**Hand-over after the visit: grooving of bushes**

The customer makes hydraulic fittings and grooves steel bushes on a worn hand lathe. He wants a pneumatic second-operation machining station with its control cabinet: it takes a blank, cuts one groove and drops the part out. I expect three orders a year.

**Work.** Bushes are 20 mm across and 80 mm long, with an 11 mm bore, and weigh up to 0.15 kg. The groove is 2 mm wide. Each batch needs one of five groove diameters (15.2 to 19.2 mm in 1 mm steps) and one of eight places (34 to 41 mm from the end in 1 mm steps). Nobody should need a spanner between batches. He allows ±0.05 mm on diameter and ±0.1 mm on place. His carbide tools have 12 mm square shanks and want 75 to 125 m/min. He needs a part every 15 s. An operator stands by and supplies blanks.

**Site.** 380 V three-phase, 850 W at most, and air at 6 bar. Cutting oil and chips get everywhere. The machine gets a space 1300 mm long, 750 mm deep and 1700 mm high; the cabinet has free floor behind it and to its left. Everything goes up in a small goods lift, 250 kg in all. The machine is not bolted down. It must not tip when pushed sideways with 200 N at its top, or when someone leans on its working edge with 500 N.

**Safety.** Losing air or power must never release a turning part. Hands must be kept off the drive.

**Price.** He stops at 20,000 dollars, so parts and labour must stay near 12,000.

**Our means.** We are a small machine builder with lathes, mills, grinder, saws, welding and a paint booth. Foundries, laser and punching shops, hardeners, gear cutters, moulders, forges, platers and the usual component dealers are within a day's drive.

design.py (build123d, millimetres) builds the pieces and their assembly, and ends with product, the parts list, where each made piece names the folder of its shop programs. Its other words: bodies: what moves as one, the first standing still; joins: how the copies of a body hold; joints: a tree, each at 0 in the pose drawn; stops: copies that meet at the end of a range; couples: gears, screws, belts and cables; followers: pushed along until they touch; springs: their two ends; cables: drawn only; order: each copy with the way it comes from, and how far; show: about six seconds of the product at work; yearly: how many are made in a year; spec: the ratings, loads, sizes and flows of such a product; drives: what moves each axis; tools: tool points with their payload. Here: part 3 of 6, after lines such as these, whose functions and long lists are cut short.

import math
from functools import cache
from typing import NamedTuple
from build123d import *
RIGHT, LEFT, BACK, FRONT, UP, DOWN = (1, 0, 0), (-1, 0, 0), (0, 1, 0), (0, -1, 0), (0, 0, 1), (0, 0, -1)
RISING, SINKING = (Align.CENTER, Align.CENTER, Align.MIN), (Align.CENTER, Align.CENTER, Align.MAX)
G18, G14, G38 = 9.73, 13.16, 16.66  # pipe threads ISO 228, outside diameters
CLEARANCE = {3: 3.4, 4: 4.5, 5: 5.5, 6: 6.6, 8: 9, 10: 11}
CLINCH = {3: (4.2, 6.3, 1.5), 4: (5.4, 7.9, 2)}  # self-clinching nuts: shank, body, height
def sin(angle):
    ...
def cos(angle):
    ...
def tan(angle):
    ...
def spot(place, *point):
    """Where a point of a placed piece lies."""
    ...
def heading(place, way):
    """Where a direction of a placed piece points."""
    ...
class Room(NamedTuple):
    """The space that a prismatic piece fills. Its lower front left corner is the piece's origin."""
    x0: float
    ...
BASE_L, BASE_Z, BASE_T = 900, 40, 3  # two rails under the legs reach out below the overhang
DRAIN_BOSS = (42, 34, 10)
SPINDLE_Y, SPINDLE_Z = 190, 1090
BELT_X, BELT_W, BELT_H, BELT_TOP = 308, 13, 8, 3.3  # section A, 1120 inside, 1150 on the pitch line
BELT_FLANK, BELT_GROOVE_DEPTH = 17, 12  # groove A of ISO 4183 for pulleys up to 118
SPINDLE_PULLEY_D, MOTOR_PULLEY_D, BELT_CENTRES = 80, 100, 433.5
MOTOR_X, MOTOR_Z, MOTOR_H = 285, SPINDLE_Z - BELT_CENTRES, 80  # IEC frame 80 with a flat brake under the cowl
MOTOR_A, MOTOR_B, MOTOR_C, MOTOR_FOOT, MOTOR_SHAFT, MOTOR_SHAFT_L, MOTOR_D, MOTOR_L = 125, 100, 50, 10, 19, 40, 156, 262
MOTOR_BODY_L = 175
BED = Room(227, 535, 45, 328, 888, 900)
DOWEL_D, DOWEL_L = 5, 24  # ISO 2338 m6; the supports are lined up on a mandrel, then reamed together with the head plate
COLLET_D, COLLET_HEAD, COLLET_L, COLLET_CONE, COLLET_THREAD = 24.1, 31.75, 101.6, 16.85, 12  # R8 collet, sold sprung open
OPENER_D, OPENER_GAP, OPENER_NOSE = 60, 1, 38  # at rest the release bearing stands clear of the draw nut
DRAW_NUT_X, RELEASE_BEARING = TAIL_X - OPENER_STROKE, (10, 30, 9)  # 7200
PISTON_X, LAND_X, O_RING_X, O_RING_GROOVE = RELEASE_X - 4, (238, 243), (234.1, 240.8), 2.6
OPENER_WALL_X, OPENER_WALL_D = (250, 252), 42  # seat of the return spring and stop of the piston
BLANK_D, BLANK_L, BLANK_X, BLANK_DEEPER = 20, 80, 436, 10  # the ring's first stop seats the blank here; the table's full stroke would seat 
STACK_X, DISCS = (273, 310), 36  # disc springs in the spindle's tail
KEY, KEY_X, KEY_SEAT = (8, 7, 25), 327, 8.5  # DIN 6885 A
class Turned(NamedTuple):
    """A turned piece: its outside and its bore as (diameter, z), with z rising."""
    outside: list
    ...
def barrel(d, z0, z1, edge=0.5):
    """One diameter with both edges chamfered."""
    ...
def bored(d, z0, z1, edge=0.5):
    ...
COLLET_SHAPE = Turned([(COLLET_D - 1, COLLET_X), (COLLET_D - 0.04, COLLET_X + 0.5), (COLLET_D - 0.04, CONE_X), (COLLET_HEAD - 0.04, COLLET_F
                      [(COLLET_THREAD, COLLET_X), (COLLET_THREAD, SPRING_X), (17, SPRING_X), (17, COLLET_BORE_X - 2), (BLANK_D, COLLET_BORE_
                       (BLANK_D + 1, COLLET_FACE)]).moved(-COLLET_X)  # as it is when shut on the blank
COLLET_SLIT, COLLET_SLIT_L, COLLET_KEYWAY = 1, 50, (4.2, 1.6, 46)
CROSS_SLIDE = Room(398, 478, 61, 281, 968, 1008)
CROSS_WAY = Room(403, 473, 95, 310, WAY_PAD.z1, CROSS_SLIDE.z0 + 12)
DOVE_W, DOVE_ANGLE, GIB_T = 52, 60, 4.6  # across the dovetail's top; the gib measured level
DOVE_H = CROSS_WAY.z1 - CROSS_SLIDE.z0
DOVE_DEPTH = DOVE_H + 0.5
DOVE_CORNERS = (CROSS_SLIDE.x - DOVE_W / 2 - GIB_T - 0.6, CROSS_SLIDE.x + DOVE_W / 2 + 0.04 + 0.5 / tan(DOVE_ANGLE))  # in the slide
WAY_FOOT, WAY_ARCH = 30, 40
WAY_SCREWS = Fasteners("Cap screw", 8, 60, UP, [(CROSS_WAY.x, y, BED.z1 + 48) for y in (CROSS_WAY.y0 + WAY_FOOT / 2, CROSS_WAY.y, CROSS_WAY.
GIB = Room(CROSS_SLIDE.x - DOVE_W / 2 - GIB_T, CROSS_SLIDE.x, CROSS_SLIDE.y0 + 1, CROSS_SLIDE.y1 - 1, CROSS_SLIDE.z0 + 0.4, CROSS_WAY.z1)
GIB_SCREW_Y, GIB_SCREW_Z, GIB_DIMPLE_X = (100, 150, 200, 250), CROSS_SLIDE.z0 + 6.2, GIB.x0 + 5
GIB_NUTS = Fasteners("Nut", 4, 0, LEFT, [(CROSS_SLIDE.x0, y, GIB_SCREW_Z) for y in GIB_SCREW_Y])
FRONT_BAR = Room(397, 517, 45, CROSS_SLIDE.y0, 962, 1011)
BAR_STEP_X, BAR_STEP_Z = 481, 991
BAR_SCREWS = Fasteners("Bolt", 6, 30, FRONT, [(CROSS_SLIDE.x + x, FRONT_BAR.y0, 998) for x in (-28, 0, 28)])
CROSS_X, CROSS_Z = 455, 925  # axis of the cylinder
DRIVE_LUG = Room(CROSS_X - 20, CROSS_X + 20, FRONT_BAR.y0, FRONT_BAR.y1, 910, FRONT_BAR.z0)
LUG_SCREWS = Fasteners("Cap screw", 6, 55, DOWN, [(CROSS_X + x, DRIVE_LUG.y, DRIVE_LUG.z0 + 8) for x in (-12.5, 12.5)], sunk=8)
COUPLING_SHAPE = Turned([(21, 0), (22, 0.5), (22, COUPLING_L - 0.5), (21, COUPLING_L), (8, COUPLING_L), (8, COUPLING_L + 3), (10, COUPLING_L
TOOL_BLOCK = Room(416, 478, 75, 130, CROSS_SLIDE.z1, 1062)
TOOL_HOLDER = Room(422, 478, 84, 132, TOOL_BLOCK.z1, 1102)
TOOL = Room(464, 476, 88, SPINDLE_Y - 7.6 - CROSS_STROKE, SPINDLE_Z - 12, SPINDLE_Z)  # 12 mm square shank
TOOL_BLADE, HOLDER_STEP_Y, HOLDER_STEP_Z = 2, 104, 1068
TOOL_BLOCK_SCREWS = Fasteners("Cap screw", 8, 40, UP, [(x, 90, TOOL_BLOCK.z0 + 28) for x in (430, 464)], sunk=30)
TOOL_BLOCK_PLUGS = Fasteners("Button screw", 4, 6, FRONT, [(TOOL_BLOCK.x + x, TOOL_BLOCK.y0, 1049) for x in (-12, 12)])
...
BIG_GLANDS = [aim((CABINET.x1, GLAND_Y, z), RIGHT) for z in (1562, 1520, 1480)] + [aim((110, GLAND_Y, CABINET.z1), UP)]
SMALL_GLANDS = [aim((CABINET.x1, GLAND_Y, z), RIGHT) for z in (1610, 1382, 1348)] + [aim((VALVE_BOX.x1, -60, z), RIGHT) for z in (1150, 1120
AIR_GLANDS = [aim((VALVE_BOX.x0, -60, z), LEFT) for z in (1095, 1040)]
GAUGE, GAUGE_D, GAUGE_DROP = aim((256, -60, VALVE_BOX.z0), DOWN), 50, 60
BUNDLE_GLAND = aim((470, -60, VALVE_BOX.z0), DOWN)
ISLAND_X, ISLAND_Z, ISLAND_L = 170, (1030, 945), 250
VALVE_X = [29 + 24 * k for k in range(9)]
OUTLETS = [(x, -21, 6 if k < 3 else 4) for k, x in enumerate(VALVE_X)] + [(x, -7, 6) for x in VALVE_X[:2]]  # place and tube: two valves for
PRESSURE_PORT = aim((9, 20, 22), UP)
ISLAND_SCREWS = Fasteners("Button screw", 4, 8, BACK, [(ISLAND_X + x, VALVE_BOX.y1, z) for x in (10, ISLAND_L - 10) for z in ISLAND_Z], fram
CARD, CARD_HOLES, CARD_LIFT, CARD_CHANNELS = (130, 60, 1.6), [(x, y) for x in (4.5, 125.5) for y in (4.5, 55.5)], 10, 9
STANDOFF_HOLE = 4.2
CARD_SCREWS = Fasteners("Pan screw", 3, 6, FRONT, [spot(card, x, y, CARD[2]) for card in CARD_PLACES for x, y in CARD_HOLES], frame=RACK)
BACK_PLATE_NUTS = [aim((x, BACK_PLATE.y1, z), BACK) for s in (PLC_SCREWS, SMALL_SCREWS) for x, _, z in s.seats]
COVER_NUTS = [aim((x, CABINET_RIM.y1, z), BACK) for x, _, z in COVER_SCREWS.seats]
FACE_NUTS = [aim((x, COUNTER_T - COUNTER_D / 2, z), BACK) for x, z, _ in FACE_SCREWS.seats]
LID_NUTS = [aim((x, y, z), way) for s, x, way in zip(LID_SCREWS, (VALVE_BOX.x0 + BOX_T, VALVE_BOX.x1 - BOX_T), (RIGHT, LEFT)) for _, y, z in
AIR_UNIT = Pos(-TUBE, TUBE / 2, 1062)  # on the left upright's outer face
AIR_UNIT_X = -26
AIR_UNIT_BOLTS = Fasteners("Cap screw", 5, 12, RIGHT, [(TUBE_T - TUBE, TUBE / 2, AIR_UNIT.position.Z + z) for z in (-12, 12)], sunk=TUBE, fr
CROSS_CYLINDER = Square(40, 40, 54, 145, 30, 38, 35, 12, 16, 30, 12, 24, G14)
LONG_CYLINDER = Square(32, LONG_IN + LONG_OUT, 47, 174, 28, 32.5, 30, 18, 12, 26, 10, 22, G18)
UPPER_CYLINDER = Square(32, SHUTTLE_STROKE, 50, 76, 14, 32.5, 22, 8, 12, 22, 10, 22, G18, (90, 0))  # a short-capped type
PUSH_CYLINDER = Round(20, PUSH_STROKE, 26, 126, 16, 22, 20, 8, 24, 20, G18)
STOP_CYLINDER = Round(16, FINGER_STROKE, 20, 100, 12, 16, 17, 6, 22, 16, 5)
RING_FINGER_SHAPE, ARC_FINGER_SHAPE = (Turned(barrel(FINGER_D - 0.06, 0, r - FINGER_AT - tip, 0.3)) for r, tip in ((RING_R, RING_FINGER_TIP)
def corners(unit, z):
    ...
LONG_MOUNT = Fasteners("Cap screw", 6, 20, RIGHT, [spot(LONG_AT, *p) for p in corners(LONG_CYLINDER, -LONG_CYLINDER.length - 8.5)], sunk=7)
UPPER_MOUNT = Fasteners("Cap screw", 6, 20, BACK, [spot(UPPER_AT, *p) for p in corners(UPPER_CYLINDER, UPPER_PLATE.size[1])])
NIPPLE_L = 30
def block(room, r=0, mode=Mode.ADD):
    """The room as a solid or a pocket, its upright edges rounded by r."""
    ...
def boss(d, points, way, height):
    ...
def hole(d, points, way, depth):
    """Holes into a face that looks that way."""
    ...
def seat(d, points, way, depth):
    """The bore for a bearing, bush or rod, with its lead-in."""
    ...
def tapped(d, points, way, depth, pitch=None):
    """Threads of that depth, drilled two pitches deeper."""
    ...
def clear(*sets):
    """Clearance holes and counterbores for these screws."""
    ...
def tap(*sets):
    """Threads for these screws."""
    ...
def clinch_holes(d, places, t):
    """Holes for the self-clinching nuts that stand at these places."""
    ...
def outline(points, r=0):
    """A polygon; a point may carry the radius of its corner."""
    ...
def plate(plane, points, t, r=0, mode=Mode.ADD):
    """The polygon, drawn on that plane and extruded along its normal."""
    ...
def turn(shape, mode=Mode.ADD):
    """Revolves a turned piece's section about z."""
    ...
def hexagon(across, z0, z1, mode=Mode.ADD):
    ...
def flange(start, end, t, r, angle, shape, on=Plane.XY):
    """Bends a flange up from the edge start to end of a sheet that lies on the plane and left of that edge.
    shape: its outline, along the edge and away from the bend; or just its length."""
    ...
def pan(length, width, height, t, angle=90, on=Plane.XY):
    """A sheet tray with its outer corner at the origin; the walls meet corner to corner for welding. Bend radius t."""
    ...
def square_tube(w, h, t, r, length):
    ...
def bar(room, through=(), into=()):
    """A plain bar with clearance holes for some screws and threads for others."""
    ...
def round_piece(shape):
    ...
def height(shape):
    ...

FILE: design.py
# ================================================================ cross slide
def make_cross_way():
    w, x, z = CROSS_WAY, CROSS_SLIDE.x, CROSS_SLIDE.z0
    root = DOVE_W / 2 - DOVE_H / tan(DOVE_ANGLE)
    with BuildPart() as way:
        plate(w.face(), [(w.x0, w.z0), (w.x1, w.z0), (w.x1, z), (x + root, z), (x + DOVE_W / 2, w.z1), (x - DOVE_W / 2, w.z1), (x - root, z), (w.x0, z)], w.size[1])
        with w.datum():
            for y0, y1 in ((w.y0 + WAY_FOOT, w.y - WAY_FOOT / 2), (w.y + WAY_FOOT / 2, w.y1 - WAY_FOOT)):
                block(w._replace(y0=y0, y1=y1, z1=w.z0 + WAY_ARCH), mode=Mode.SUBTRACT)
            clear(WAY_SCREWS)
            tap(STAY_SCREWS)
    return way.part


def make_cross_slide():
    s, (left, right), lean = CROSS_SLIDE, DOVE_CORNERS, DOVE_DEPTH / tan(DOVE_ANGLE)
    with BuildPart() as slide:
        plate(s.face(), [(s.x0, s.z0), (left + lean, s.z0), (left, s.z0 + DOVE_DEPTH), (right, s.z0 + DOVE_DEPTH), (right - lean, s.z0), (s.x1, s.z0), (s.x1, s.z1), (s.x0, s.z1)], s.size[1])
        with s.datum():
            tap(BAR_SCREWS, TOOL_BLOCK_SCREWS, CROSS_CARRIER_SCREWS)
            hole(4, GIB_NUTS.seats, LEFT, 20)
    return slide.part


def make_gib():
    g, lean = GIB, GIB.size[2] / tan(DOVE_ANGLE)
    with BuildPart() as gib:
        plate(g.face(), [(g.x0 + lean, g.z0), (g.x0 + lean + GIB_T - 0.04, g.z0), (g.x0 + GIB_T - 0.04, g.z1), (g.x0, g.z1)], g.size[1])
        with g.datum():
            hole(4.2, [(g.x0, y, GIB_SCREW_Z) for y in GIB_SCREW_Y], LEFT, GIB_DIMPLE_X - g.x0)
    return gib.part


def make_front_bar():
    b, r = FRONT_BAR, REACH_BAR
    with BuildPart() as piece:
        plate(b.face(), [(b.x0, b.z0), (r.x1, b.z0), (r.x1, r.z1), (b.x1, r.z1), (b.x1, BAR_STEP_Z), (BAR_STEP_X, BAR_STEP_Z), (BAR_STEP_X, b.z1), (b.x0, b.z1)], b.size[1])
        with b.datum():
            clear(BAR_SCREWS)
            tap(LUG_SCREWS, DOG_SCREWS, CHECK_LUG_SCREWS)
    return piece.part


def make_drive_lug():
    with BuildPart() as lug, DRIVE_LUG.datum():
        block(DRIVE_LUG)
        clear(LUG_SCREWS)
        hole(10, [(CROSS_X, DRIVE_LUG.y0, CROSS_Z)], FRONT, DRIVE_LUG.size[1])
    return lug.part


def make_rod_coupling():
    with BuildPart() as coupling:
        turn(COUPLING_SHAPE)
        tapped(CROSS_CYLINDER.thread, [(0, 0, 0)], DOWN, CROSS_CYLINDER.thread_l + 2, 1.25)
    return coupling.part


def make_tool_block():
    return bar(TOOL_BLOCK, [TOOL_BLOCK_SCREWS], [HOLDER_SCREWS, TOOL_BLOCK_PLUGS])


def make_tool_holder():
    h = TOOL_HOLDER
    with BuildPart() as holder:
        plate(h.end(), [(h.y0, h.z0), (h.y1, h.z0), (h.y1, h.z1), (HOLDER_STEP_Y, h.z1), (HOLDER_STEP_Y, HOLDER_STEP_Z), (h.y0, HOLDER_STEP_Z)], h.size[0])
        with h.datum():
            block(TOOL._replace(x1=h.x1, z1=TOOL.z1 + 1), mode=Mode.SUBTRACT)
            clear(HOLDER_SCREWS)
            hole(6, [(x, y, h.z1) for x, y, _ in TOOL_SCREWS.seats], UP, h.z1 - TOOL.z1)
    return holder.part


def make_stop_dog():
    with BuildPart() as dog, STOP_DOG.datum():
        block(STOP_DOG)
        clear(DOG_SCREWS)
        hole(6, STOP_NUT.seats, FRONT, STOP_DOG.size[1])
    return dog.part


def make_check_lug():
    with BuildPart() as lug, CHECK_LUG.datum():
        block(CHECK_LUG)
        clear(CHECK_LUG_SCREWS)
        hole(16, [(CHECK_X, CHECK_LUG.y0, CHECK_Z)], FRONT, CHECK_LUG.size[1])  # M16 x 1.5
    return lug.part


def make_cross_carrier():
    c = CROSS_CARRIER
    with BuildPart() as carrier:
        plate(c.face(), [(c.x0, c.z0), (c.x1, c.z0), (c.x1, CROSS_SLIDE.z1), (CARRIER_STEP_X, CROSS_SLIDE.z1, 3), (CARRIER_STEP_X, c.z1), (c.x0, c.z1)], c.size[1])
        with c.datum():
            clear(CROSS_CARRIER_SCREWS)
            hole(6, [spot(ARC, *p) for p in CROSS_STOP_NUTS.seats], BACK, c.size[1])
    return carrier.part


# ================================================================ long slide
def make_long_bed():
    b, w, notch = LONG_BED, BED_WINDOW, (RING_Y - 37, RING_Y + 37)
    with BuildPart() as bed:
        plate(b.plan(), [(b.x0, TABLE_Y), (880, TABLE_Y, 8), (880, b.y0, 8), (b.x1, b.y0), (b.x1, notch[0]), (w.x1, notch[0], 3), (w.x1, w.y0), (w.x0, w.y0, 8), (w.x0, w.y1, 8),
                         (w.x1 + 6, w.y1, 3), (w.x1 + 6, notch[1]), (b.x1, notch[1]), (b.x1, b.y1), (b.x0, b.y1)], b.size[2])
        with b.datum():
            clear(LONG_BED_SCREWS, PROP_SCREWS, *BLOCK_SCREWS)
            tap(PORT_BLOCK_SCREWS, RING_BED_SCREWS, *CHEEK_SCREWS)
    return bed.part


def rod_seats(room):
    seat(ROD_D, [(room.x0, y, ROD_Z) for y in ROD_Y], LEFT, room.size[0])
    hole(5, [(room.x, y, room.z1) for y in ROD_Y], UP, room.z1 - ROD_Z)
    tap(*BLOCK_SCREWS)


def make_left_rod_block():
    with BuildPart() as piece, LEFT_BLOCK.datum():
        block(LEFT_BLOCK)
        rod_seats(LEFT_BLOCK)
    return piece.part


def make_right_rod_block():
    b, z, y0, y1 = RIGHT_BLOCK, LONG_BED.z1, BED_WINDOW.y0 + 2, BED_WINDOW.y1 - 2
    with BuildPart() as piece:
        plate(b.end(), [(b.y0, z), (y0, z), (y0, b.z0), (y1, b.z0), (y1, z), (b.y1, z), (b.y1, b.z1), (b.y0, b.z1)], b.size[0])
        with b.datum():
            rod_seats(b)
            hole(LONG_CYLINDER.collar + 0.2, [(b.x0, LONG_Y, LONG_Z)], LEFT, b.size[0])
            clear(LONG_MOUNT)
    return piece.part


def make_bush_block():
    with BuildPart() as piece, BUSH_BLOCK.datum():
        block(BUSH_BLOCK)
        mouth = [(BUSH_BLOCK.x1, BUSH_BLOCK.y, ROD_Z)]
        seat(BUSH[1], mouth, RIGHT, BUSH[2])
        hole(ROD_D + 1, mouth, RIGHT, BUSH_BLOCK.size[0])
        tap(TABLE_SCREWS)
    return piece.part


def make_table():
    t = TABLE
    with BuildPart() as table:
        plate(t.plan(), [(t.x0, TABLE_Y), (TABLE_WING_X, TABLE_Y, 3), (TABLE_WING_X, t.y0, 3), (t.x1, t.y0, 3), (t.x1, t.y1), (t.x0, t.y1)], t.size[2])
        with t.datum():
            clear(TABLE_SCREWS, TABLE_LUG_SCREWS)
            hole(11, SPARE_HOLES, UP, t.size[2])
            hole(CLEARANCE[4], WING_HOLES, UP, t.size[2])
            for s in (POST_PAD_SCREWS, PILLAR_SCREWS, UPPER_FOOT_SCREWS, BRACKET_SCREWS):
                hole(s.d, [(x, y, t.z1) for x, y, _ in s.seats], UP, t.size[2])
            tap(CHECK_BLOCK_SCREWS, DRAW_LUG_SCREWS)
    return table.part


def make_table_lug():
    with BuildPart() as lug, TABLE_LUG.datum():
        block(TABLE_LUG)
        hole(LONG_CYLINDER.thread, [(TABLE_LUG.x1, LONG_Y, LONG_Z)], RIGHT, TABLE_LUG.size[0])  # M10 x 1.25
        tap(TABLE_LUG_SCREWS)
    return lug.part

def make_check_block():
    with BuildPart() as piece, CHECK_BLOCK.datum():
        block(CHECK_BLOCK)
        clear(CHECK_BLOCK_SCREWS)
        tapped(6, LONG_CHECK_NUT.seats, RIGHT, 15)
    return piece.part


def make_port_block():
    p, f = PORT_BLOCK, CHECK_FOOT
    with BuildPart() as piece:
        plate(p.face(), [(p.x0, p.z0), (p.x1, p.z0), (p.x1, p.z1), (f.x1, p.z1), (f.x1, f.z1), (f.x0, f.z1), (f.x0, p.z1), (p.x0, p.z1)], p.size[1])
        with p.datum():
            hole(16, [(f.x1, LONG_CHECK_Y, LONG_CHECK_Z)], RIGHT, f.size[0])  # M16 x 1.5
            clear(PORT_BLOCK_SCREWS)
            for points, way in (([(x, p.y0, PORT_Z) for x in PORT_X], FRONT), ([(x, PORT_Y, p.z0) for x in PORT_X], DOWN)):
                tapped(G18, points, way, 6.5)
                hole(4, points, way, 18)
    return piece.part


def make_prop():
    with BuildPart() as prop:
        turn(PROP_SHAPE)
        tapped(8, [(0, 0, 0)], DOWN, PROP_THREAD)
        tapped(8, [(0, 0, height(PROP_SHAPE))], UP, PROP_THREAD)
    return prop.part


def make_prop_foot():
    return round_piece(PROP_FOOT_SHAPE)


# ================================================================ stop selectors
def star_tabs(radius, angles):
    """Bent-up tabs that take the noses of the stop cylinders."""
    root = radius - STAR_T - STAR_BEND_R
    for a in angles:
        tall = TAB_H - STAR_T - STAR_BEND_R
        flange((root, -TAB_W / 2), (root, TAB_W / 2), STAR_T, STAR_BEND_R, 90, [(0, 0), (TAB_W, 0), (TAB_W, tall, 6), (0, tall, 6)], Plane(Rot(0, 0, a)))
        hole(STOP_CYLINDER.nose + NOSE_PLAY, [(radius * cos(a), radius * sin(a), FINGER_PLANE)], (cos(a), sin(a), 0), STAR_T)


def star_corners(radius, angles):
    reach = (radius - STAR_T - STAR_BEND_R) / cos(22.5)
    return [(reach * cos(a), reach * sin(a)) for a in angles]


def hub_seat(turned):
    hole(HUB_SHAPE.bore[1][0] + 1, [(0, 0, STAR_T)], UP, STAR_T)
    hole(CLEARANCE[5], [spot(Rot(0, 0, turned), a, b, STAR_T) for a, b in HUB_HOLES], UP, STAR_T)


def make_ring_plate():
    with BuildPart() as piece:
        plate(Plane.XY, star_corners(RING_R, [a + 22.5 for a in RING_ANGLES]), STAR_T)
        star_tabs(RING_R, RING_ANGLES)
        hub_seat(0)
        hole(CLEARANCE[6], [spot(RING.inverse(), *p) for p in RING_SCREWS.seats + RING_BED_SCREWS.seats], UP, STAR_T)
    return piece.part


def make_arc_plate():
    top = star_corners(ARC_R, range(-90, 91, 45))
    with BuildPart() as piece:
        plate(Plane.XY, top + [(ARC_FOOT_Z - ARC_Z, 100, 8), (ARC_FOOT_Z - ARC_Z, -100, 8)], STAR_T)
        star_tabs(ARC_R, ARC_ANGLES)
        hub_seat(22.5)
        hole(CLEARANCE[6], [spot(ARC.inverse(), *p) for p in ARC_SCREWS.seats] + [(*spot(ARC.inverse(), *p)[:2], STAR_T) for p in STAY_SCREWS.seats], UP, STAR_T)
    return piece.part


def make_doubler():
    d = DOUBLER
    with BuildPart() as piece:
        plate(d.face(), [(d.x0, d.z0, 6), (d.x1, d.z0, 6), (d.x1, d.z1, 40), (d.x0, d.z1, 40)], d.size[1])
        with d.datum():
            hole(HUB_SHAPE.outside[1][0] + 2, [(ARC_X, d.y1, ARC_Z)], BACK, d.size[1])
            clear(STAY_SCREWS)
    return piece.part


def make_stay():
    return round_piece(STAY_SHAPE)


def make_stop_hub():
    outer = HUB_SHAPE.outside[1][0] / 2
    with BuildPart() as hub:
        turn(HUB_SHAPE)
        for a in RING_ANGLES:
            hole(FINGER_BUSH[1], [(outer * cos(a), outer * sin(a), FINGER_PLANE - STAR_T)], (cos(a), sin(a), 0), 16)
        tapped(5, [(a, b, 0) for a, b in HUB_HOLES], DOWN, 13)
    return hub.part


def finger(shape):
    with BuildPart() as piece:
        turn(shape)
        tapped(STOP_CYLINDER.rod, [(0, 0, 0)], DOWN, JOINT_STUD + 2)
    return piece.part


def make_ring_finger():
    return finger(RING_FINGER_SHAPE)


def make_arc_finger():
    return finger(ARC_FINGER_SHAPE)


def make_ring_cheek():
    with BuildPart() as cheek, RING_CHEEK.datum():
        block(RING_CHEEK)
        clear(CHEEK_SCREWS[0])
        tap(RING_SCREWS)
    return cheek.part


def make_long_carrier():
    stops = [(a, b, CARRIER_L) for a, b, _ in LONG_STOPS.seats]
    with BuildPart() as carrier:
        turn(LONG_CARRIER_SHAPE)
        hole(LONG_STOPS.d, stops, UP, CARRIER_L)
        hole(CLEARANCE[8], [(a, b, 0) for a, b, _ in stops], DOWN, 12)
        hole(CLEARANCE[6], [(0, y, 0) for y in DRAW_SCREW_Y], DOWN, CARRIER_WEB)
    return carrier.part


def make_draw_lug():
    with BuildPart() as lug, DRAW_LUG.datum():
        block(DRAW_LUG)
        clear(DRAW_LUG_SCREWS)
        hole(5, [spot(place, 0, 0, 0) for place in DRAW_SCREW_PLACES], RIGHT, DRAW_LUG.size[0])
    return lug.part


def make_hood():
    t, face = HOOD_T, Plane(origin=(HOOD_W, 0, 0), x_dir=LEFT, z_dir=DOWN)
    low, high = ((BED.y1 - spot(HOOD, 0, y, 0)[1]) / sin(HOOD_SLOPE) - 2 * t for y in (0, HOOD_L))  # the sides reach the arc plate
    with BuildPart() as hood:
        plate(face, [(2 * t, 0), (HOOD_W - 2 * t, 0), (HOOD_W - 2 * t, HOOD_L), (2 * t, HOOD_L)], t)
        flange((HOOD_W - 2 * t, 0), (HOOD_W - 2 * t, HOOD_L), t, t, 90, [(0, 0), (HOOD_L, 0), (HOOD_L, low), (0, high)], face)
        flange((2 * t, HOOD_L), (2 * t, 0), t, t, 90, [(0, 0), (HOOD_L, 0), (HOOD_L, high), (0, low)], face)
    return hood.part


def make_shield_bracket():
    w, foot, leg = SHIELD_TAB
    x0, x1 = SHIELD_X - w / 2, SHIELD_X + w / 2
    with BuildPart() as bracket:
        plate(Plane.XY, [(x0, SHIELD_Y), (x1, SHIELD_Y), (x1, SHIELD_Y + foot, 3), (x0, SHIELD_Y + foot, 3)], HOOD_T)
        with Locations(flange((x0, SHIELD_Y), (x1, SHIELD_Y), HOOD_T, HOOD_T, SHIELD_BEND, leg)):
            hole(CLEARANCE[5], [(w / 2, SHIELD_SCREW.seats[0][1], HOOD_T)], UP, HOOD_T)
    return bracket.part


def make_chip_shield():
    with BuildPart() as shield:
        block(Room(-SHIELD_W / 2, SHIELD_W / 2, 1, SHIELD_L, 0, HOOD_T), 3)
        clear(SHIELD_SCREW)
    return shield.part


# ================================================================ loader
def make_post_pad():
    return bar(POST_PAD, [POST_SCREWS, POST_PAD_SCREWS], [CHUTE_SCREWS])


def make_cradle_post():
    with BuildPart() as post:
        turn(POST_SHAPE)
        split(bisect_by=Plane(origin=(0, RAMP_Y - SPINDLE_Y, height(POST_SHAPE)), z_dir=(0, -1, -1)))
        with Locations((-POST_X, -SPINDLE_Y, -POST_PAD.z1)):
            right = POST_X + POST_D / 2
            hole(16, [(right, SPINDLE_Y, PUSH_Z)], RIGHT, POST_D)  # seat of the bush
            tap(POST_SCREWS)
    return post.part


def make_deck():
    return bar(DECK, [MAGAZINE_SCREWS, PILLAR_SCREWS])


def make_deck_pillar():
    return bar(PILLAR, [PILLAR_SCREWS])


def make_magazine_cheek():
    c = MAGAZINE_CHEEK
    inner = c._replace(x0=c.x0 + MAGAZINE_WEB)
    with BuildPart() as cheek, c.datum():
        block(c)
        block(inner._replace(y0=c.y - NEST_D / 2, y1=c.y + NEST_D / 2), mode=Mode.SUBTRACT)
        block(inner._replace(z1=c.z0 + MAGAZINE_GATE), mode=Mode.SUBTRACT)
        tap(MAGAZINE_SCREWS)
        hole(SENSOR_D, [(c.x0, c.y, SENSOR_PLACES[0].position.Z)], LEFT, MAGAZINE_WEB)  # M12 x 1
    return cheek.part


def make_chute():
    t, (a, b) = CHUTE_T, (x - CHUTE_X for x in (POST_PAD.x0, POST_PAD.x1))
    top = Plane(origin=(0, 0, t), x_dir=LEFT, z_dir=DOWN)
    with BuildPart() as chute:
        plate(Plane.XY, [(2 * t, 0), (CHUTE_W - 2 * t, 0), (CHUTE_W - 2 * t, CHUTE_L), (2 * t, CHUTE_L)], t)
        flange((CHUTE_W - 2 * t, 0), (CHUTE_W - 2 * t, CHUTE_L), t, t, 90, CHUTE_SIDE - 2 * t)
        flange((2 * t, CHUTE_L), (2 * t, 0), t, t, 90, CHUTE_SIDE - 2 * t)
        leg = flange((-b, 0), (-a, 0), t, t, 90 + CHUTE_SLOPE, CHUTE_Z - POST_PAD.z0 - 1, top)
        with Locations(leg):
            hole(CLEARANCE[4], [(*spot((CHUTE * leg.location).inverse(), *p)[:2], t) for p in CHUTE_SCREWS.seats], UP, t)
    return chute.part


def make_trough():
    t = CHUTE_T
    with BuildPart() as trough:
        plate(Plane.XY, [(0, 2 * t), (TROUGH_L, 2 * t), (TROUGH_L, TROUGH_W - 2 * t), (0, TROUGH_W - 2 * t)], t)
        flange((0, 2 * t), (TROUGH_L, 2 * t), t, t, 90, TROUGH_SIDE - 5 - 2 * t)
        flange((TROUGH_L, TROUGH_W - 2 * t), (0, TROUGH_W - 2 * t), t, t, 90, TROUGH_SIDE - 2 * t)
        hole(SENSOR_D + 0.6, [(SENSOR_ALONG, TROUGH_W / 2, t)], UP, t)
    return trough.part


def make_sensor_boss():
    with BuildPart() as piece:
        Box(*SENSOR_BOSS, align=RISING)
        Hole(SENSOR_D / 2)  # M12 x 1
    return piece.part


def make_parts_bin():
    with BuildPart() as box:
        pan(*BIN.size, CHUTE_T)
    return box.part


def make_upper_bar():
    return bar(UPPER_BAR, [UPPER_BAR_SCREWS, UPPER_PLATE_SCREWS])


def make_upper_foot():
    return bar(UPPER_FOOT, [UPPER_FOOT_SCREWS], [UPPER_BAR_SCREWS])


def make_upper_plate():
    p = UPPER_PLATE
    with BuildPart() as piece:
        plate(p.face(), [(p.x0, p.z0), (UPPER_BAR.x1, p.z0), (UPPER_BAR.x1, UPPER_BAR.z1, 4), (p.x1, UPPER_BAR.z1, 4), (p.x1, p.z1, 4), (p.x0, p.z1, 8)], p.size[1])
        with p.datum():
            hole(UPPER_CYLINDER.collar + 0.4, [(UPPER_X, p.y0, UPPER_Z)], FRONT, p.size[1])
            seat(GUIDE_D + 4, [(GUIDE_X, p.y1, GUIDE_Z)], BACK, p.size[1])
            clear(UPPER_MOUNT)
            tap(UPPER_PLATE_SCREWS)
    return piece.part


def make_yoke():
    y = YOKE
    with BuildPart() as yoke:
        plate(y.face(), [(y.x0, BLADE.z0 + 1), (648, BLADE.z0 + 1), (648, y.z0, 4), (y.x1, y.z0, 4), (y.x1, y.z1, 4), (628, y.z1, 4), (628 - 6, GUIDE_Z), (628, GUIDE_Z - 18), (628, BLADE.z1), (y.x0, BLADE.z1)], y.size[1])
        with y.datum():
            clear(BLADE_SCREWS, YOKE_SCREWS)
    return yoke.part


def make_shuttle_blade():
    b = BLADE
    with BuildPart() as blade, b.datum():
        block(b)
        hole(NEST_D, [(b.x1, MAGAZINE_Y, NEST_Z)], RIGHT, b.size[0])
        block(b._replace(y0=MAGAZINE_Y - NEST_D / 2, y1=MAGAZINE_Y + NEST_D / 2, z0=NEST_Z), mode=Mode.SUBTRACT)
        tap(BLADE_SCREWS)
    return blade.part


def make_draw_link():
    with BuildPart() as link:
        turn(DRAW_LINK_SHAPE)
        tapped(UPPER_CYLINDER.thread, [(0, 0, 0)], DOWN, UPPER_CYLINDER.thread_l + 2, 1.25)
        tapped(6, [(0, 0, height(DRAW_LINK_SHAPE))], UP, 13)
    return link.part


def make_shuttle_guide():
    with BuildPart() as rod:
        turn(GUIDE_SHAPE)
        tapped(6, [(0, 0, height(GUIDE_SHAPE))], UP, 13)
    return rod.part


def make_bracket_base():
    return bar(BRACKET_BASE, [BRACKET_SCREWS])


def make_tall_upright():
    u = TALL_UPRIGHT
    with BuildPart() as piece, u.datum():
        block(u)
        hole(PUSH_ROD_D + 2, [(u.x1, SPINDLE_Y, PUSH_Z)], RIGHT, u.size[0])
        tap(MANIFOLD_SCREWS, REGULATOR_SCREWS)
    return piece.part


def make_short_upright():
    u = SHORT_UPRIGHT
    with BuildPart() as piece, u.datum():
        block(u)
        hole(PUSH_CYLINDER.nose + NOSE_PLAY, [(u.x1, SPINDLE_Y, PUSH_Z)], RIGHT, u.size[0])
    return piece.part


def make_gusset():
    g = GUSSET
    with BuildPart() as gusset:
        plate(g.face(), [(g.x0, g.z0 + 38), (g.x1 - 9, g.z0), (g.x1, g.z0), (g.x1, g.z1 - g.size[0]), (g.x0, g.z1)], g.size[1])
        with g.datum():
            hole(5, GUSSET_HOLES, FRONT, g.size[1])
    return gusset.part


def make_push_rod():
    with BuildPart() as rod:
        turn(PUSH_ROD_SHAPE)
        tapped(PUSH_CYLINDER.rod, [(0, 0, height(PUSH_ROD_SHAPE))], UP, PUSH_CYLINDER.thread_l + 2)
    return rod.part


def make_push_block():
    b = PUSH_BLOCK
    with BuildPart() as piece, b.datum():
        block(b)
        seat(PUSH_ROD_D, [(b.x1, SPINDLE_Y, PUSH_Z)], RIGHT, b.size[0])
        hole(6, [(b.x, b.y0, PUSH_Z)], FRONT, b.size[1] / 2)
        clear(PUSH_NOSE_SCREW)
    return piece.part


def make_push_nose():
    with BuildPart() as nose:
        turn(PUSH_NOSE_SHAPE)
        tapped(6, [(0, 0, height(PUSH_NOSE_SHAPE))], UP, 14)
    return nose.part


def make_manifold():
    m, (x, y) = MANIFOLD, MANIFOLD_TOP
    with BuildPart() as piece, m.datum():
        block(m)
        clear(MANIFOLD_SCREWS)
        # two passages that don't meet: top to front, and side to back
        for point, way, depth in (((x, y, m.z1), UP, m.z1 - MANIFOLD_FRONT_Z + 2), ((x, m.y0, MANIFOLD_FRONT_Z), FRONT, y - m.y0 + 2),
                                  ((m.x1, MANIFOLD_SIDE_Y, MANIFOLD_SIDE_Z), RIGHT, m.x1 - x + 2), ((x, m.y1, MANIFOLD_SIDE_Z), BACK, m.y1 - MANIFOLD_SIDE_Y + 2)):
            tapped(G18, [point], way, 6.5)
            hole(4, [point], way, depth)
    return piece.part


# ================================================================ counter post
def make_column():
    with BuildPart() as column:
        square_tube(COLUMN, COLUMN, COLUMN_T, 2 * COLUMN_T, COUNTER_Z - BASE_Z)
        with Locations((-POST_AT[0], -POST_AT[1], -BASE_Z)):
            clear(COLUMN_BOLTS)
        hole(20, [(-COLUMN / 2, 0, COLUMN_BOSS.z - BASE_Z)], LEFT, COLUMN_T)
    return column.part


def make_column_boss():
    with BuildPart() as piece, COLUMN_BOSS.datum():
        block(COLUMN_BOSS)
        hole(20, [spot(COLUMN_ENTRY, 0, 0, 0)], LEFT, COLUMN_BOSS.size[0])  # M20 x 1.5
    return piece.part


def make_column_pad():
    with BuildPart() as pad, COLUMN_PAD.datum():
        block(COLUMN_PAD)
        hole(8, [(x, COLUMN_PAD.y1, z) for x, _, z in COLUMN_BOLTS.seats], BACK, COLUMN_PAD.size[1])
    return pad.part


def make_counter_shell():
    w, t = COUNTER_W / 2 - COUNTER_T, COUNTER_T
    back = Plane(origin=(0, COUNTER_D / 2, 0), x_dir=RIGHT, z_dir=FRONT)
    with BuildPart() as shell:
        plate(back, [(-w, 2 * t), (w, 2 * t), (w, COUNTER_H - 2 * t), (-w, COUNTER_H - 2 * t)], t)
        for start, end in (((-w, 2 * t), (w, 2 * t)), ((w, COUNTER_H - 2 * t), (-w, COUNTER_H - 2 * t))):
            leg = flange(start, end, t, t, 90, COUNTER_D - 4 * t, back)
            flange((2 * w, COUNTER_D - 4 * t), (0, COUNTER_D - 4 * t), t, t, 90, COUNTER_LIP - 2 * t, leg)
        hole(GROMMET_D, [(0, 0, 0)], DOWN, t)
        clinch_holes(4, FACE_NUTS, t)
    return shell.part


def make_counter_side():
    with BuildPart() as side:
        plate(Plane.YZ, [(-COUNTER_D / 2, 0), (COUNTER_D / 2, 0), (COUNTER_D / 2, COUNTER_H), (-COUNTER_D / 2, COUNTER_H)], COUNTER_T, 2 * COUNTER_T)
    return side.part


def make_counter_face():
    with BuildPart() as face:
        with BuildSketch():
            with Locations((0, COUNTER_H / 2)):
                RectangleRounded(COUNTER_W, COUNTER_H, 2)
            with Locations(*[(0, y) for y in DISPLAY_Y]):
                Rectangle(DISPLAY_CUT[0] + 0.6, DISPLAY_CUT[1] + 0.6, mode=Mode.SUBTRACT)
            with Locations((0, START_Y), (0, MUSHROOM_Y)):
                Circle(BUTTON_HOLE / 2, mode=Mode.SUBTRACT)
        extrude(amount=-FACE_T)
        clear(FACE_SCREWS)
        tap(DISPLAY_SCREWS)
    return face.part


# ================================================================ cabinet
def frame_tube(length):
    square_tube(TUBE, TUBE, TUBE_T, TUBE_R, length)


def make_left_upright():
    with BuildPart() as tube:
        frame_tube(FRAME_H - TUBE)
        with Locations((TUBE / 2, -TUBE / 2, -TUBE)):
            clear(AIR_UNIT_BOLTS)
    return tube.part


def make_right_upright():
    with BuildPart() as tube:
        frame_tube(FRAME_H - TUBE)
    return tube.part


def make_cross_tube():
    with BuildPart() as tube:
        frame_tube(FRAME_W)
    return tube.part


def make_foot_tube():
    length = FRAME_FOOT[1] - FRAME_FOOT[0]
    with BuildPart() as tube:
        frame_tube(length)
        hole(CLEARANCE[10], [(0, TUBE / 2, z) for z in (ANCHOR_IN, length - ANCHOR_IN)], BACK, TUBE)
    return tube.part


def make_strap():
    return bar(STRAP, into=[CABINET_SCREWS, RAIL_SCREWS, VALVE_BOX_SCREWS])


def make_door_rest():
    r = DOOR_REST
    with BuildPart() as rest:
        plate(r.end(), [(r.y0, r.z1 - 14, 6), (r.y1, r.z0), (r.y1, r.z1), (r.y0, r.z1, 6)], r.size[0])
    return rest.part


def wall_box(room):
    """A pan that opens to the front."""
    pan(room.size[0], room.size[2], room.size[1], BOX_T, on=Plane(origin=(0, room.size[1], 0), x_dir=RIGHT, z_dir=FRONT))


def gland_holes(room):
    for d, places in ((20.4, BIG_GLANDS), (12.4, SMALL_GLANDS), (16.4, AIR_GLANDS), (50.4, [BUNDLE_GLAND]), (13.6, [GAUGE]), (BUTTON_HOLE, [ISOLATOR])):
        for place in places:
            if room.z0 <= round(place.position.Z) <= room.z1:
                hole(d, [tuple(place.position)], heading(place, UP), BOX_T)


def make_cabinet():
    with BuildPart() as box:
        wall_box(CABINET)
        with CABINET.datum():
            clear(CABINET_SCREWS, RAIL_SCREWS, PLATE_STUDS)
            gland_holes(CABINET)
    return box.part


def make_cabinet_rim():
    r = CABINET_RIM
    with BuildPart() as rim:
        with BuildSketch(r.face()):
            with Locations((r.x, r.z)):
                RectangleRounded(r.size[0], r.size[2], 2)
            for z0, z1 in ((r.z0, r.z0 + DOOR_H), (r.z0 + DOOR_H, r.z1)):
                with Locations((r.x, (z0 + z1) / 2)):
                    RectangleRounded(r.size[0] - 2 * RIM_W, z1 - z0 - 2 * RIM_W, 4, mode=Mode.SUBTRACT)
        extrude(amount=r.size[1])
        with r.datum():
            clinch_holes(4, COVER_NUTS, r.size[1])
    return rim.part


def make_rim_rib():
    return bar(RIM_RIB)


def make_head_cover():
    return bar(HEAD_COVER, [COVER_SCREWS])


def make_back_plate():
    with BuildPart() as piece, BACK_PLATE.datum():
        block(BACK_PLATE)
        clear(PLATE_STUDS)
        clinch_holes(4, BACK_PLATE_NUTS, BACK_PLATE.size[1])
    return piece.part


def make_plate_pillar():
    return round_piece(PILLAR_SHAPE)


def make_door():
    with BuildPart() as door:
        pan(*DOOR.size, BOX_T)
        with DOOR.datum():
            hole(BUTTON_HOLE, [(*p, DOOR.z0) for p in (DOOR_SWITCH, DOOR_LAMP, DOOR_LOCK)], DOWN, BOX_T)
    return door.part


def make_valve_box():
    with BuildPart() as box:
        wall_box(VALVE_BOX)
        with VALVE_BOX.datum():
            clear(VALVE_BOX_SCREWS, ISLAND_SCREWS)
            gland_holes(VALVE_BOX)
            clinch_holes(3, LID_NUTS, BOX_T)
            hole(STANDOFF_HOLE, [(x, VALVE_BOX.y1, z) for x, _, z in CARD_SCREWS.seats], BACK, BOX_T)
    return box.part


def make_valve_lid():
    v = VALVE_LID
    with BuildPart() as lid:
        pan(v.size[0], v.size[2], v.size[1], BOX_T, on=Plane(origin=(v.size[0], 0, 0), x_dir=LEFT, z_dir=BACK))
        with v.datum():
            clear(*LID_SCREWS)
    return lid.part


def make_valve_card():
    with BuildPart() as card:
        Box(*CARD, align=Align.MIN)
        hole(3.2, [(x, y, CARD[2]) for x, y in CARD_HOLES], UP, CARD[2])
    return card.part


# ================================================================ bought: screws and nuts
HEADS = {"Cap screw": {4: (7, 4), 5: (8.5, 5), 6: (10, 6), 8: (13, 8)}, "Bolt": {6: (10, 4), 8: (13, 5.3), 10: (16, 6.4)},
         "Button screw": {3: (5.7, 1.65), 4: (7.6, 2.2), 5: (9.5, 2.75), 6: (10.5, 3.3)}, "Pan screw": {3: (5.6, 2.4), 4: (8, 3.1)},
         "Nut": {4: (7, 3.2), 5: (8, 4.7), 6: (10, 5.2)}, "Lock nut": {8: (13, 6.8)}, "Thin nut": {6: (10, 3.2), 12: (18, 6)}}
STANDARDS = {"Cap screw": "ISO4762", "Bolt": "ISO4017", "Button screw": "ISO7380", "Pan screw": "ISO7045", "Set screw": "ISO4026", "Nut": "ISO4032", "Lock nut": "ISO7040", "Thin nut": "ISO4035"}
KEY_SIZES = {"Cap screw": {4: 3, 5: 4, 6: 5, 8: 6}, "Button screw": {3: 2, 4: 2.5, 5: 3, 6: 4}, "Set screw": {4: 2, 5: 2.5, 6: 3, 8: 4}, "Stop screw": {6: 3}}


def disc(d, z0, z1, mode=Mode.ADD):
    with Locations((0, 0, z0)):
        Cylinder(d / 2, z1 - z0, align=RISING, mode=mode)

def slab(w, h, z0, z1, r=0, at=(0, 0), mode=Mode.ADD):
    block(Room(at[0] - w / 2, at[0] + w / 2, at[1] - h / 2, at[1] + h / 2, z0, z1), r, mode)


def knurled(d, z0, z1, ribs=16):
    disc(d, z0, z1)
    hole(d / 10, [(d / 2 * cos(360 * k / ribs), d / 2 * sin(360 * k / ribs), z1) for k in range(ribs)], UP, z1 - z0)


@cache
def make_nut(d, across, h):
    with BuildPart() as nut:
        hexagon(across, 0, h)
        edge = min(across / 13, h / 4)
        turn(Turned([(across, 0), (across * 1.16, edge), (across * 1.16, h - edge), (across, h)], bored(d, 0, h, 0)), Mode.INTERSECT)
    return nut.part


@cache
def make_fastener(kind, d, length):
    head, h = HEADS[kind][d] if kind in HEADS else (d, 0)
    if kind == "Lock nut":
        with BuildPart() as nut:
            add(make_nut(d, head, h))
            turn(Turned([(0.94 * head, h), (0.8 * head, h + 0.3 * d)], bored(d, h, h + 0.3 * d, 0)))  # crown over the nylon ring
        return nut.part
    if not length:
        return make_nut(d, head, h)
    tip = min(0.6, 0.12 * d)
    crown = {"Cap screw": [(head, 0), (head, 0.9 * h), (0.9 * head, h)], "Button screw": [(head, 0), (head, 0.2 * h), (0.75 * head, 0.75 * h), (0.5 * head, h)],
             "Pan screw": [(head, 0), (head, 0.45 * h), (0.6 * head, h)]}.get(kind, [])
    with BuildPart() as screw:
        turn(Turned([(d - 2 * tip, -length), (d, tip - length), (d, 0), *crown]))
        if kind == "Bolt":
            hexagon(head, 0, h)
        elif kind == "Pan screw":
            for w, b in ((d, d / 5), (d / 5, d)):
                slab(w, b, h / 3, h, mode=Mode.SUBTRACT)
        else:
            hexagon(KEY_SIZES[kind][d], h - 0.45 * d, h, Mode.SUBTRACT)
    return screw.part


def make_levelling_foot():
    with BuildPart() as foot:
        turn(Turned([(50, 0), (50, 6), (24, 14), (12, 14), (12, 69), (10, 70)]))
        hexagon(14, 14, 20)
    return foot.part


def make_drain_plug():
    with BuildPart() as plug:
        disc(G38, -DRAIN_BOSS[2] + 1, 0)
        disc(22, 0, 3)
        hexagon(8, -3, 3, Mode.SUBTRACT)
    return plug.part


def make_clinch_nut(d):
    shank, body, h = CLINCH[d]
    return round_piece(Turned([(shank, -0.9), (shank, 0), (body, 0), (body, h)], bored(d, -0.9, h, 0)))


def make_earth_stud():
    with BuildPart() as stud:
        disc(6.5, 0, 1)
        disc(5, 1, 16)
        for z in (1, 6.5):
            hexagon(8, z, z + 4.7)
        disc(9, 5.7, 6.5)  # the ring terminal between the nuts
        slab(12, 5, 5.7, 6.5, at=(6, 0))
        boss(4, [(10, 0, 6.1)], RIGHT, 8)
    return stud.part


def make_dowel():
    return round_piece(Turned(barrel(DOWEL_D + 0.01, 0, DOWEL_L)))


def make_standoff():
    return round_piece(Turned([(STANDOFF_HOLE, 0), (STANDOFF_HOLE, CARD_LIFT)], bored(3, 0, CARD_LIFT, 0)))


# ================================================================ bought: spindle drive
def make_motor_housing():
    front, back = -22, -MOTOR_BODY_L
    with BuildPart() as housing:
        turn(Turned([(138, back), (138, front - 18), (150, front - 18), (150, front), (144, front), (144, -8), (62, -8), (62, -1)], bored(25.2, back, -1, 0)))
        turn(Turned(barrel(120, back - 30, back), bored(25.2, back - 30, back, 0)))  # spring brake
        with Locations((0, 0, back)), PolarLocations(MOTOR_D / 2 - 6, 24, 7.5):
            Box(12, 3, front - 18 - back, align=RISING)  # cooling fins
        z0, z1 = -MOTOR_C - MOTOR_B - 15, 15 - MOTOR_C
        for s in (-1, 1):
            slab(34, MOTOR_FOOT, z0, z1, at=(s * (MOTOR_A / 2 - 3), MOTOR_H - MOTOR_FOOT / 2))
            slab(10, 34, z0, z1, at=(s * 46, MOTOR_H - 17))
        hole(10, [(s * MOTOR_A / 2, MOTOR_H, -MOTOR_C - b) for s in (-1, 1) for b in (0, MOTOR_B)], BACK, MOTOR_FOOT)
        slab(98, 60, -132, -34, 4, at=(0, -94))  # terminal box
    return housing.part


def make_motor_cowl():
    back = -MOTOR_BODY_L
    with BuildPart() as cowl:
        turn(Turned([(MOTOR_D - 16, -MOTOR_L), (MOTOR_D, 8 - MOTOR_L), (MOTOR_D, back)], [(0, 2 - MOTOR_L), (MOTOR_D - 20, 2 - MOTOR_L), (MOTOR_D - 8, 9 - MOTOR_L), (MOTOR_D - 8, back)]))
        hole(16, [(r * cos(a), r * sin(a), -MOTOR_L) for r, step in ((28, 60), (52, 30)) for a in range(0, 360, step)], DOWN, 2)  # air grille
    return cowl.part


def make_motor_shaft():
    with BuildPart() as shaft:
        turn(Turned([(25, 25 - MOTOR_L), (25, 0), (MOTOR_SHAFT, 0), (MOTOR_SHAFT, MOTOR_SHAFT_L - 1), (MOTOR_SHAFT - 1, MOTOR_SHAFT_L - 0.5)]))
        disc(120, 25 - MOTOR_L, 50 - MOTOR_L)  # fan
        slab(6, 6, 5, 35, at=(9, 0))  # key
        hole(6, [(0, 0, MOTOR_SHAFT_L)], UP, 17)
    return shaft.part


def make_belt():
    r1, r2 = SPINDLE_PULLEY_D / 2, MOTOR_PULLEY_D / 2
    lean = math.degrees(math.asin((r2 - r1) / BELT_CENTRES))
    foot = BELT_W / 2 - BELT_H * tan(BELT_FLANK)

    def section(x, r, angle):
        return Pos(x, 0, 0) * Rot(0, 0, angle) * Plane.XZ.location * outline([(r + BELT_TOP, -BELT_W / 2), (r + BELT_TOP, BELT_W / 2), (r + BELT_TOP - BELT_H, foot), (r + BELT_TOP - BELT_H, -foot)])

    with BuildPart() as belt:
        revolve(section(0, r1, 90 + lean), Axis.Z, 180 - 2 * lean)
        revolve(section(BELT_CENTRES, r2, -90 - lean), Axis((BELT_CENTRES, 0, 0), UP), 180 + 2 * lean)
        for s in (-1, 1):
            extrude(section(0, r1, s * (90 + lean)), BELT_CENTRES * cos(lean), dir=(cos(lean), s * sin(lean), 0))
    return belt.part


def make_ring(inside, outside, width, edge=0.3):
    """A bearing's ring or a plain bush."""
    return round_piece(Turned(barrel(outside, 0, width, edge), bored(inside, 0, width, edge)))


def make_key():
    with BuildPart() as key:
        with BuildSketch():
            SlotOverall(KEY[2], KEY[0])
        extrude(amount=KEY[1])
    return key.part


def make_spindle_nut():
    with BuildPart() as nut:
        turn(Turned([(35, 0), (36, 0.5), (36, 5.5), (32, 7)], bored(24, 0, 7, 0)))
        with PolarLocations(18, 4):
            Box(4, 5, 7, align=RISING, mode=Mode.SUBTRACT)
    return nut.part


def make_o_ring():
    with BuildPart() as ring:
        Torus(OPENER_D / 2 - 1, 1)
    return ring.part


def make_disc_stack():
    step = (STACK_X[1] - STACK_X[0]) / DISCS
    outside = [p for k in range(DISCS // 2) for p in ((16, 2 * k * step), (16, 2 * k * step + 0.8), (15, (2 * k + 1) * step), (16, (2 * k + 2) * step - 0.8))] + [(16, DISCS * step)]
    return round_piece(Turned(outside, bored(8.2, 0, DISCS * step, 0)))


def make_shoulder_screw(d, thread, thread_l, length, head, head_h):
    with BuildPart() as screw:
        turn(Turned([(thread - 0.8, -thread_l), (thread, 0.5 - thread_l), (thread, 0), (d, 0), (d, length), (head, length), (head, length + head_h)]))
        hexagon(d / 2, length + head_h / 2, length + head_h, Mode.SUBTRACT)
    return screw.part


def make_collet():
    w, depth, length = COLLET_KEYWAY
    with BuildPart() as collet:
        turn(COLLET_SHAPE)
        with Locations((0, 0, COLLET_L)), PolarLocations(0, 3, 90):
            Box(COLLET_HEAD, COLLET_SLIT, COLLET_SLIT_L, align=(Align.MIN, Align.CENTER, Align.MAX), mode=Mode.SUBTRACT)
        slab(w, 2 * depth, 0, length, at=(0, -COLLET_D / 2), mode=Mode.SUBTRACT)
    return collet.part


def make_release_bearing():
    inside, outside, width = RELEASE_BEARING
    with BuildPart() as bearing:
        add(make_ring(inside, outside + 0.02, width))
        for z in (0, width - 0.5):
            turn(Turned([(25, z), (25, z + 0.5)], bored(17, z, z + 0.5, 0)), Mode.SUBTRACT)  # its seals lie back
    return bearing.part


def make_return_spring():
    length = OPENER_WALL_X[0] - LAND_X[1]
    return round_piece(Turned([(58.6, 0), (58.6, length)], bored(51.2, 0, length, 0)))


def make_grease_nipple():
    with BuildPart() as nipple:
        turn(Turned([(6, -5), (6, 3), (10, 3), (10, 13), (7, 16)]))  # with its dust cap
        hexagon(9, 0, 3)
    return nipple.part


def make_floating_joint():
    with BuildPart() as piece:
        turn(Turned([*barrel(JOINT_D, 0, JOINT_L, 1), (STOP_CYLINDER.rod, JOINT_L), (STOP_CYLINDER.rod, JOINT_L + JOINT_STUD)]))
        hole(STOP_CYLINDER.rod, [(0, 0, 0)], DOWN, STOP_CYLINDER.thread_l + 2)
        for side in (-1, 1):
            slab(4, JOINT_D, 0, 8, at=(side * 8, 0), mode=Mode.SUBTRACT)  # spanner flats
    return piece.part


def make_proximity_switch():
    return round_piece(Turned([(SENSOR_D, 0), (SENSOR_D, SENSOR_L - 5), (8, SENSOR_L - 5), (6, SENSOR_L)]))


def make_blank(grooved=False):
    near, far = (TOOL.x - BLANK_X + s * (TOOL_BLADE / 2 + 0.1) for s in (-1, 1))
    groove = [(BLANK_D, near), (15, near), (15, far), (BLANK_D, far)] * grooved
    return round_piece(Turned([(BLANK_D - 2, 0), (BLANK_D, 1), *groove, (BLANK_D, BLANK_L - 1.5), (BLANK_D - 3, BLANK_L)], bored(11, 0, BLANK_L)))


def make_grooving_tool():
    t, neck = TOOL, TOOL.y1 - 14
    with BuildPart() as tool:
        plate(t.end(), [(t.y0, t.z0), (neck, t.z0), (neck, t.z1), (t.y0, t.z1)], t.size[0])
        plate(t.end().offset((t.size[0] - TOOL_BLADE) / 2), [(neck, t.z0), (t.y1 - t.size[2] * tan(8), t.z0), (t.y1, t.z1), (neck, t.z1)], TOOL_BLADE)  # 8 degrees of clearance
    return tool.part


def make_guide_rod():
    return round_piece(Turned(barrel(ROD_D, 0, RIGHT_BLOCK.x1 - LEFT_BLOCK.x0, 1)))


# ================================================================ bought: air
def port_holes(unit, depth):
    for k in (0, 1):
        place = unit.port_place(k)
        hole(unit.port, [tuple(place.position)], heading(place, UP), depth)
        hole(2, [tuple(place.position)], heading(place, UP), unit.cap + 1 if heading(place, UP) == DOWN else abs(place.position.X) + abs(place.position.Y))


def piston_rod(unit, thread, out):
    """Piston and rod, pushed out so far."""
    face = out - unit.cap - unit.stroke
    end = out + unit.reach
    neck = [(unit.rod - 0.04, face), (unit.rod - 0.04, end), (thread, end)] if thread < unit.rod else [(unit.rod, face)]
    return round_piece(Turned([(unit.bore - 0.1, out + unit.cap - unit.length), (unit.bore - 0.1, face), *neck, (thread, end + unit.thread_l - 0.6), (thread - 1.2, end + unit.thread_l)]))


def make_square_cylinder(unit):
    u = unit
    with BuildPart() as body:
        for z in (-u.cap, -u.length):
            slab(u.side, u.side, z, z + u.cap, 5)
        disc(u.tube, -u.length, 0)
        disc(u.collar, 0, u.collar_h)
        boss(6, corners(u, u.cap - u.length), UP, u.length - 2 * u.cap)  # tie rods
        disc(u.bore, u.cap - u.length, -u.cap, Mode.SUBTRACT)
        disc(u.rod + 0.1, -u.cap, u.collar_h, Mode.SUBTRACT)
        disc(u.collar - 4, -u.length, 2 - u.length, Mode.SUBTRACT)
        disc(u.collar - 14, -u.length, 2 - u.length)
        hole(13, corners(u, -u.length), DOWN, 4)
        boss(10, corners(u, -u.length), UP, 4)  # sleeve nuts of the tie rods, in their recesses
        hole(6, corners(u, 0), UP, u.socket)
        hole(6, corners(u, -u.length), DOWN, u.socket)
        port_holes(u, 8)
    return body.part


@cache
def make_round_cylinder(unit):
    u, tube = unit, unit.tube
    with BuildPart() as body:
        turn(Turned([(u.d - 1, -u.length), (u.d, 0.5 - u.length), (u.d, u.cap - u.length), (tube, u.cap + 2 - u.length), (tube, -u.cap - 2), (u.d, -u.cap), (u.d, 0), (u.nose, 0), (u.nose, u.nose_l)],
                    [(0, u.cap - u.length), (u.bore, u.cap - u.length), (u.bore, -u.cap), (u.rod + 0.1, -u.cap), (u.rod + 0.1, u.nose_l)]))
        slab(u.d, 2, -u.cap - 2, 0, at=(0, u.d / 2), mode=Mode.SUBTRACT)  # seat of the front fitting
        port_holes(u, 5.5)
    return body.part


def make_reed_switch(unit):
    with BuildPart() as switch:
        disc(unit.tube + 1, -3, 3)  # strap
        slab(7, 7, -9, 9, 1.5, at=(-unit.tube / 2 - 2.5, 0))
        disc(unit.tube, -9, 9, Mode.SUBTRACT)
    return switch.part


def make_check_body(unit):
    u = unit
    with BuildPart() as body:
        turn(Turned([(10, -u.length - 8), (10, -u.length), (23, -u.length), (24, 0.5 - u.length), (24, 0), (16, 0), (16, CHECK_NOSE)],
                    [(0, -u.stroke - 15), (16, -u.stroke - 15), (16, -5), (6.1, -5), (6.1, CHECK_NOSE)]))
    return body.part


def make_check_knob(unit):
    with BuildPart() as knob:
        knurled(unit.knob, -unit.length - 22, -unit.length - 8)
        disc(unit.knob / 2, -unit.length - 26, -unit.length - 22)
    return knob.part


def make_check_rod(unit):
    face = unit.out - unit.stroke - 6
    return round_piece(Turned([(15.9, face - 8), (15.9, face), (6, face), (6, unit.reach - 0.6), (4.8, unit.reach)]))


@cache
def make_fitting(f, arms=1, needle=0):
    """An elbow, with two arms a tee, with a needle a flow control."""
    ways = (RIGHT, LEFT)[:arms]
    with BuildPart() as fitting:
        disc(f.thread, -f.thread_l, 0)
        hexagon(f.hexagon, 0, 4)
        disc(f.body - 0.4, 4, f.height + f.body / 2)
        disc(6, f.height, f.height + f.body / 2 + needle)
        for way in ways:
            boss(f.tube + 3.4, [(0, 0, f.height)], way, f.reach)
        disc(f.tube / 2, -f.thread_l, f.height + 1, Mode.SUBTRACT)
        for way in ways:
            hole(f.tube, [(way[0] * f.reach, 0, f.height)], way, f.reach - 3)
            hole(2, [(way[0] * f.reach, 0, f.height)], way, f.reach)
    return fitting.part


@cache
def make_throttle_cap(f):
    top = f.height + f.body / 2
    return round_piece(Turned([(f.body + 1, top), (f.body + 1, top + 11), (f.body - 3, top + 14)], [(6, top), (6, top + 9), (0, top + 9)]))


def make_nipple():
    with BuildPart() as nipple:
        disc(G18, -5, 0)
        hexagon(14, 0, NIPPLE_L)
        disc(4, -5, NIPPLE_L, Mode.SUBTRACT)
        hole(G18, [(0, 0, NIPPLE_L)], UP, 7)
    return nipple.part


def sockets(points, way, tube=6, length=12):
    """Push-in sockets that belong to a unit."""
    boss(tube + 5, points, way, length)
    hole(tube, [tuple(Vector(p) + Vector(way) * length) for p in points], way, length)


def make_regulator():
    r = REGULATOR
    with BuildPart() as unit, r.datum():
        block(r, 3)
        boss(26, [(r.x + 1, r.y, r.z1)], UP, 12)
        boss(22, [(r.x + 1, r.y, r.z1 + 12)], UP, 18)  # knob
        sockets([(r.x1, y, 1117) for y in REGULATOR_PORT_Y], RIGHT)
        clear(REGULATOR_SCREWS)
    return unit.part


def make_selector_body():
    with BuildPart() as valve:
        slab(34, 26, -84, -16, 2)
        disc(30, -16, -BRACKET_T)
        disc(22, -BRACKET_T, 10)
        disc(8, 10, 16)
        hole(G18, [spot(SELECTOR.inverse() * port, 0, 0, 0) for port in SELECTOR_PORTS[:1]], LEFT, 7)
        hole(G18, [spot(SELECTOR.inverse() * port, 0, 0, 0) for port in SELECTOR_PORTS[1:]], RIGHT, 7)
    return valve.part


def make_selector_port():
    with BuildPart() as port:
        disc(G18, -5, 0)
        hexagon(13, 0, 9)
        sockets([(0, 0, 9)], UP, length=11)
    return port.part


def make_selector_knob():
    with BuildPart() as knob:
        disc(27, 10, 18)
        slab(9, 32, 18, 32, 3)
        disc(7.94, 10, 16, Mode.SUBTRACT)
    return knob.part


def make_bezel():
    with BuildPart() as bezel:
        knurled(32, 0, 8)
        disc(22, 0, 8, Mode.SUBTRACT)
    return bezel.part


def make_air_body():
    with BuildPart() as body:
        slab(44, 44, -22, 22, 4, at=(AIR_UNIT_X, 0))
        slab(-AIR_UNIT_X - 22, 30, -20, 20, at=((AIR_UNIT_X + 22) / 2, 0))  # its bracket
        hole(5, [(0, 0, z - AIR_UNIT.position.Z) for _, _, z in AIR_UNIT_BOLTS.seats], RIGHT, 13)
        sockets([(AIR_UNIT_X, 22, 0)], BACK, 8)
        for way, depth in ((UP, 8), (DOWN, 8)):
            hole(30, [(AIR_UNIT_X, 0, 22 * way[2])], way, depth)
        hole(G14, [(AIR_UNIT_X - 22, 0, 10)], LEFT, 9)
    return body.part


def make_air_bowl():
    return round_piece(Turned([(22, -100), (38, -88), (38, -34), (42, -34), (42, -22), (30, -22), (30, -15)], [(10, -100), (10, -90), (26, -84), (26, -15)]))


def make_air_drain():
    return round_piece(Turned([(10, -124), (10, -118), (24, -116), (24, -100), (10, -100), (10, -92)]))


def make_air_bonnet():
    return round_piece(Turned([(30, 15), (30, 22), (38, 22), (38, 30), (32, 32), (32, 62), (20, 62), (20, 72)]))


def make_air_cap():
    return round_piece(Turned([(38, 62), (38, 80), (26, 82), (22, 93)], [(20, 62), (20, 73), (0, 73)]))


def make_dump_valve():
    x = AIR_UNIT_X - 22
    with BuildPart() as valve:
        slab(30, 32, -2, 40, 3, at=(x - 15, 0))
        slab(26, 30, 8, 58, 3, at=(x - 41, 0))  # coil and plug
        boss(G14, [(x, 0, 10)], RIGHT, 7)
        sockets([(x - 15, 16, 18)], BACK, 8)
    return valve.part


def make_valve_island():
    with BuildPart() as island:
        block(Room(0, ISLAND_L, -30, 30, 0, 22), 2)
        for x in VALVE_X:
            slab(21, 56, 22, 52, at=(x, 0))
            slab(19, 22, 52, 74, at=(x, 16))  # coil
        for x, y, tube in OUTLETS:
            sockets([(x, y, 52)], UP, tube)
        for x, way in ((0, LEFT), (ISLAND_L, RIGHT)):
            sockets([(x, y, 11) for y in (-12, 12)], way, 8)  # exhaust and supply
        hole(4, [(x, 0, 0) for x in (10, ISLAND_L - 10)], DOWN, 10)
        hole(G18, [spot(PRESSURE_PORT, 0, 0, 0)], UP, 7)
    return island.part


def make_pressure_switch():
    with BuildPart() as switch:
        turn(Turned([(G18, -5), (G18, 6), (16, 6), (16, 32), (8, 36)]))
        hexagon(14, 0, 6)
    return switch.part
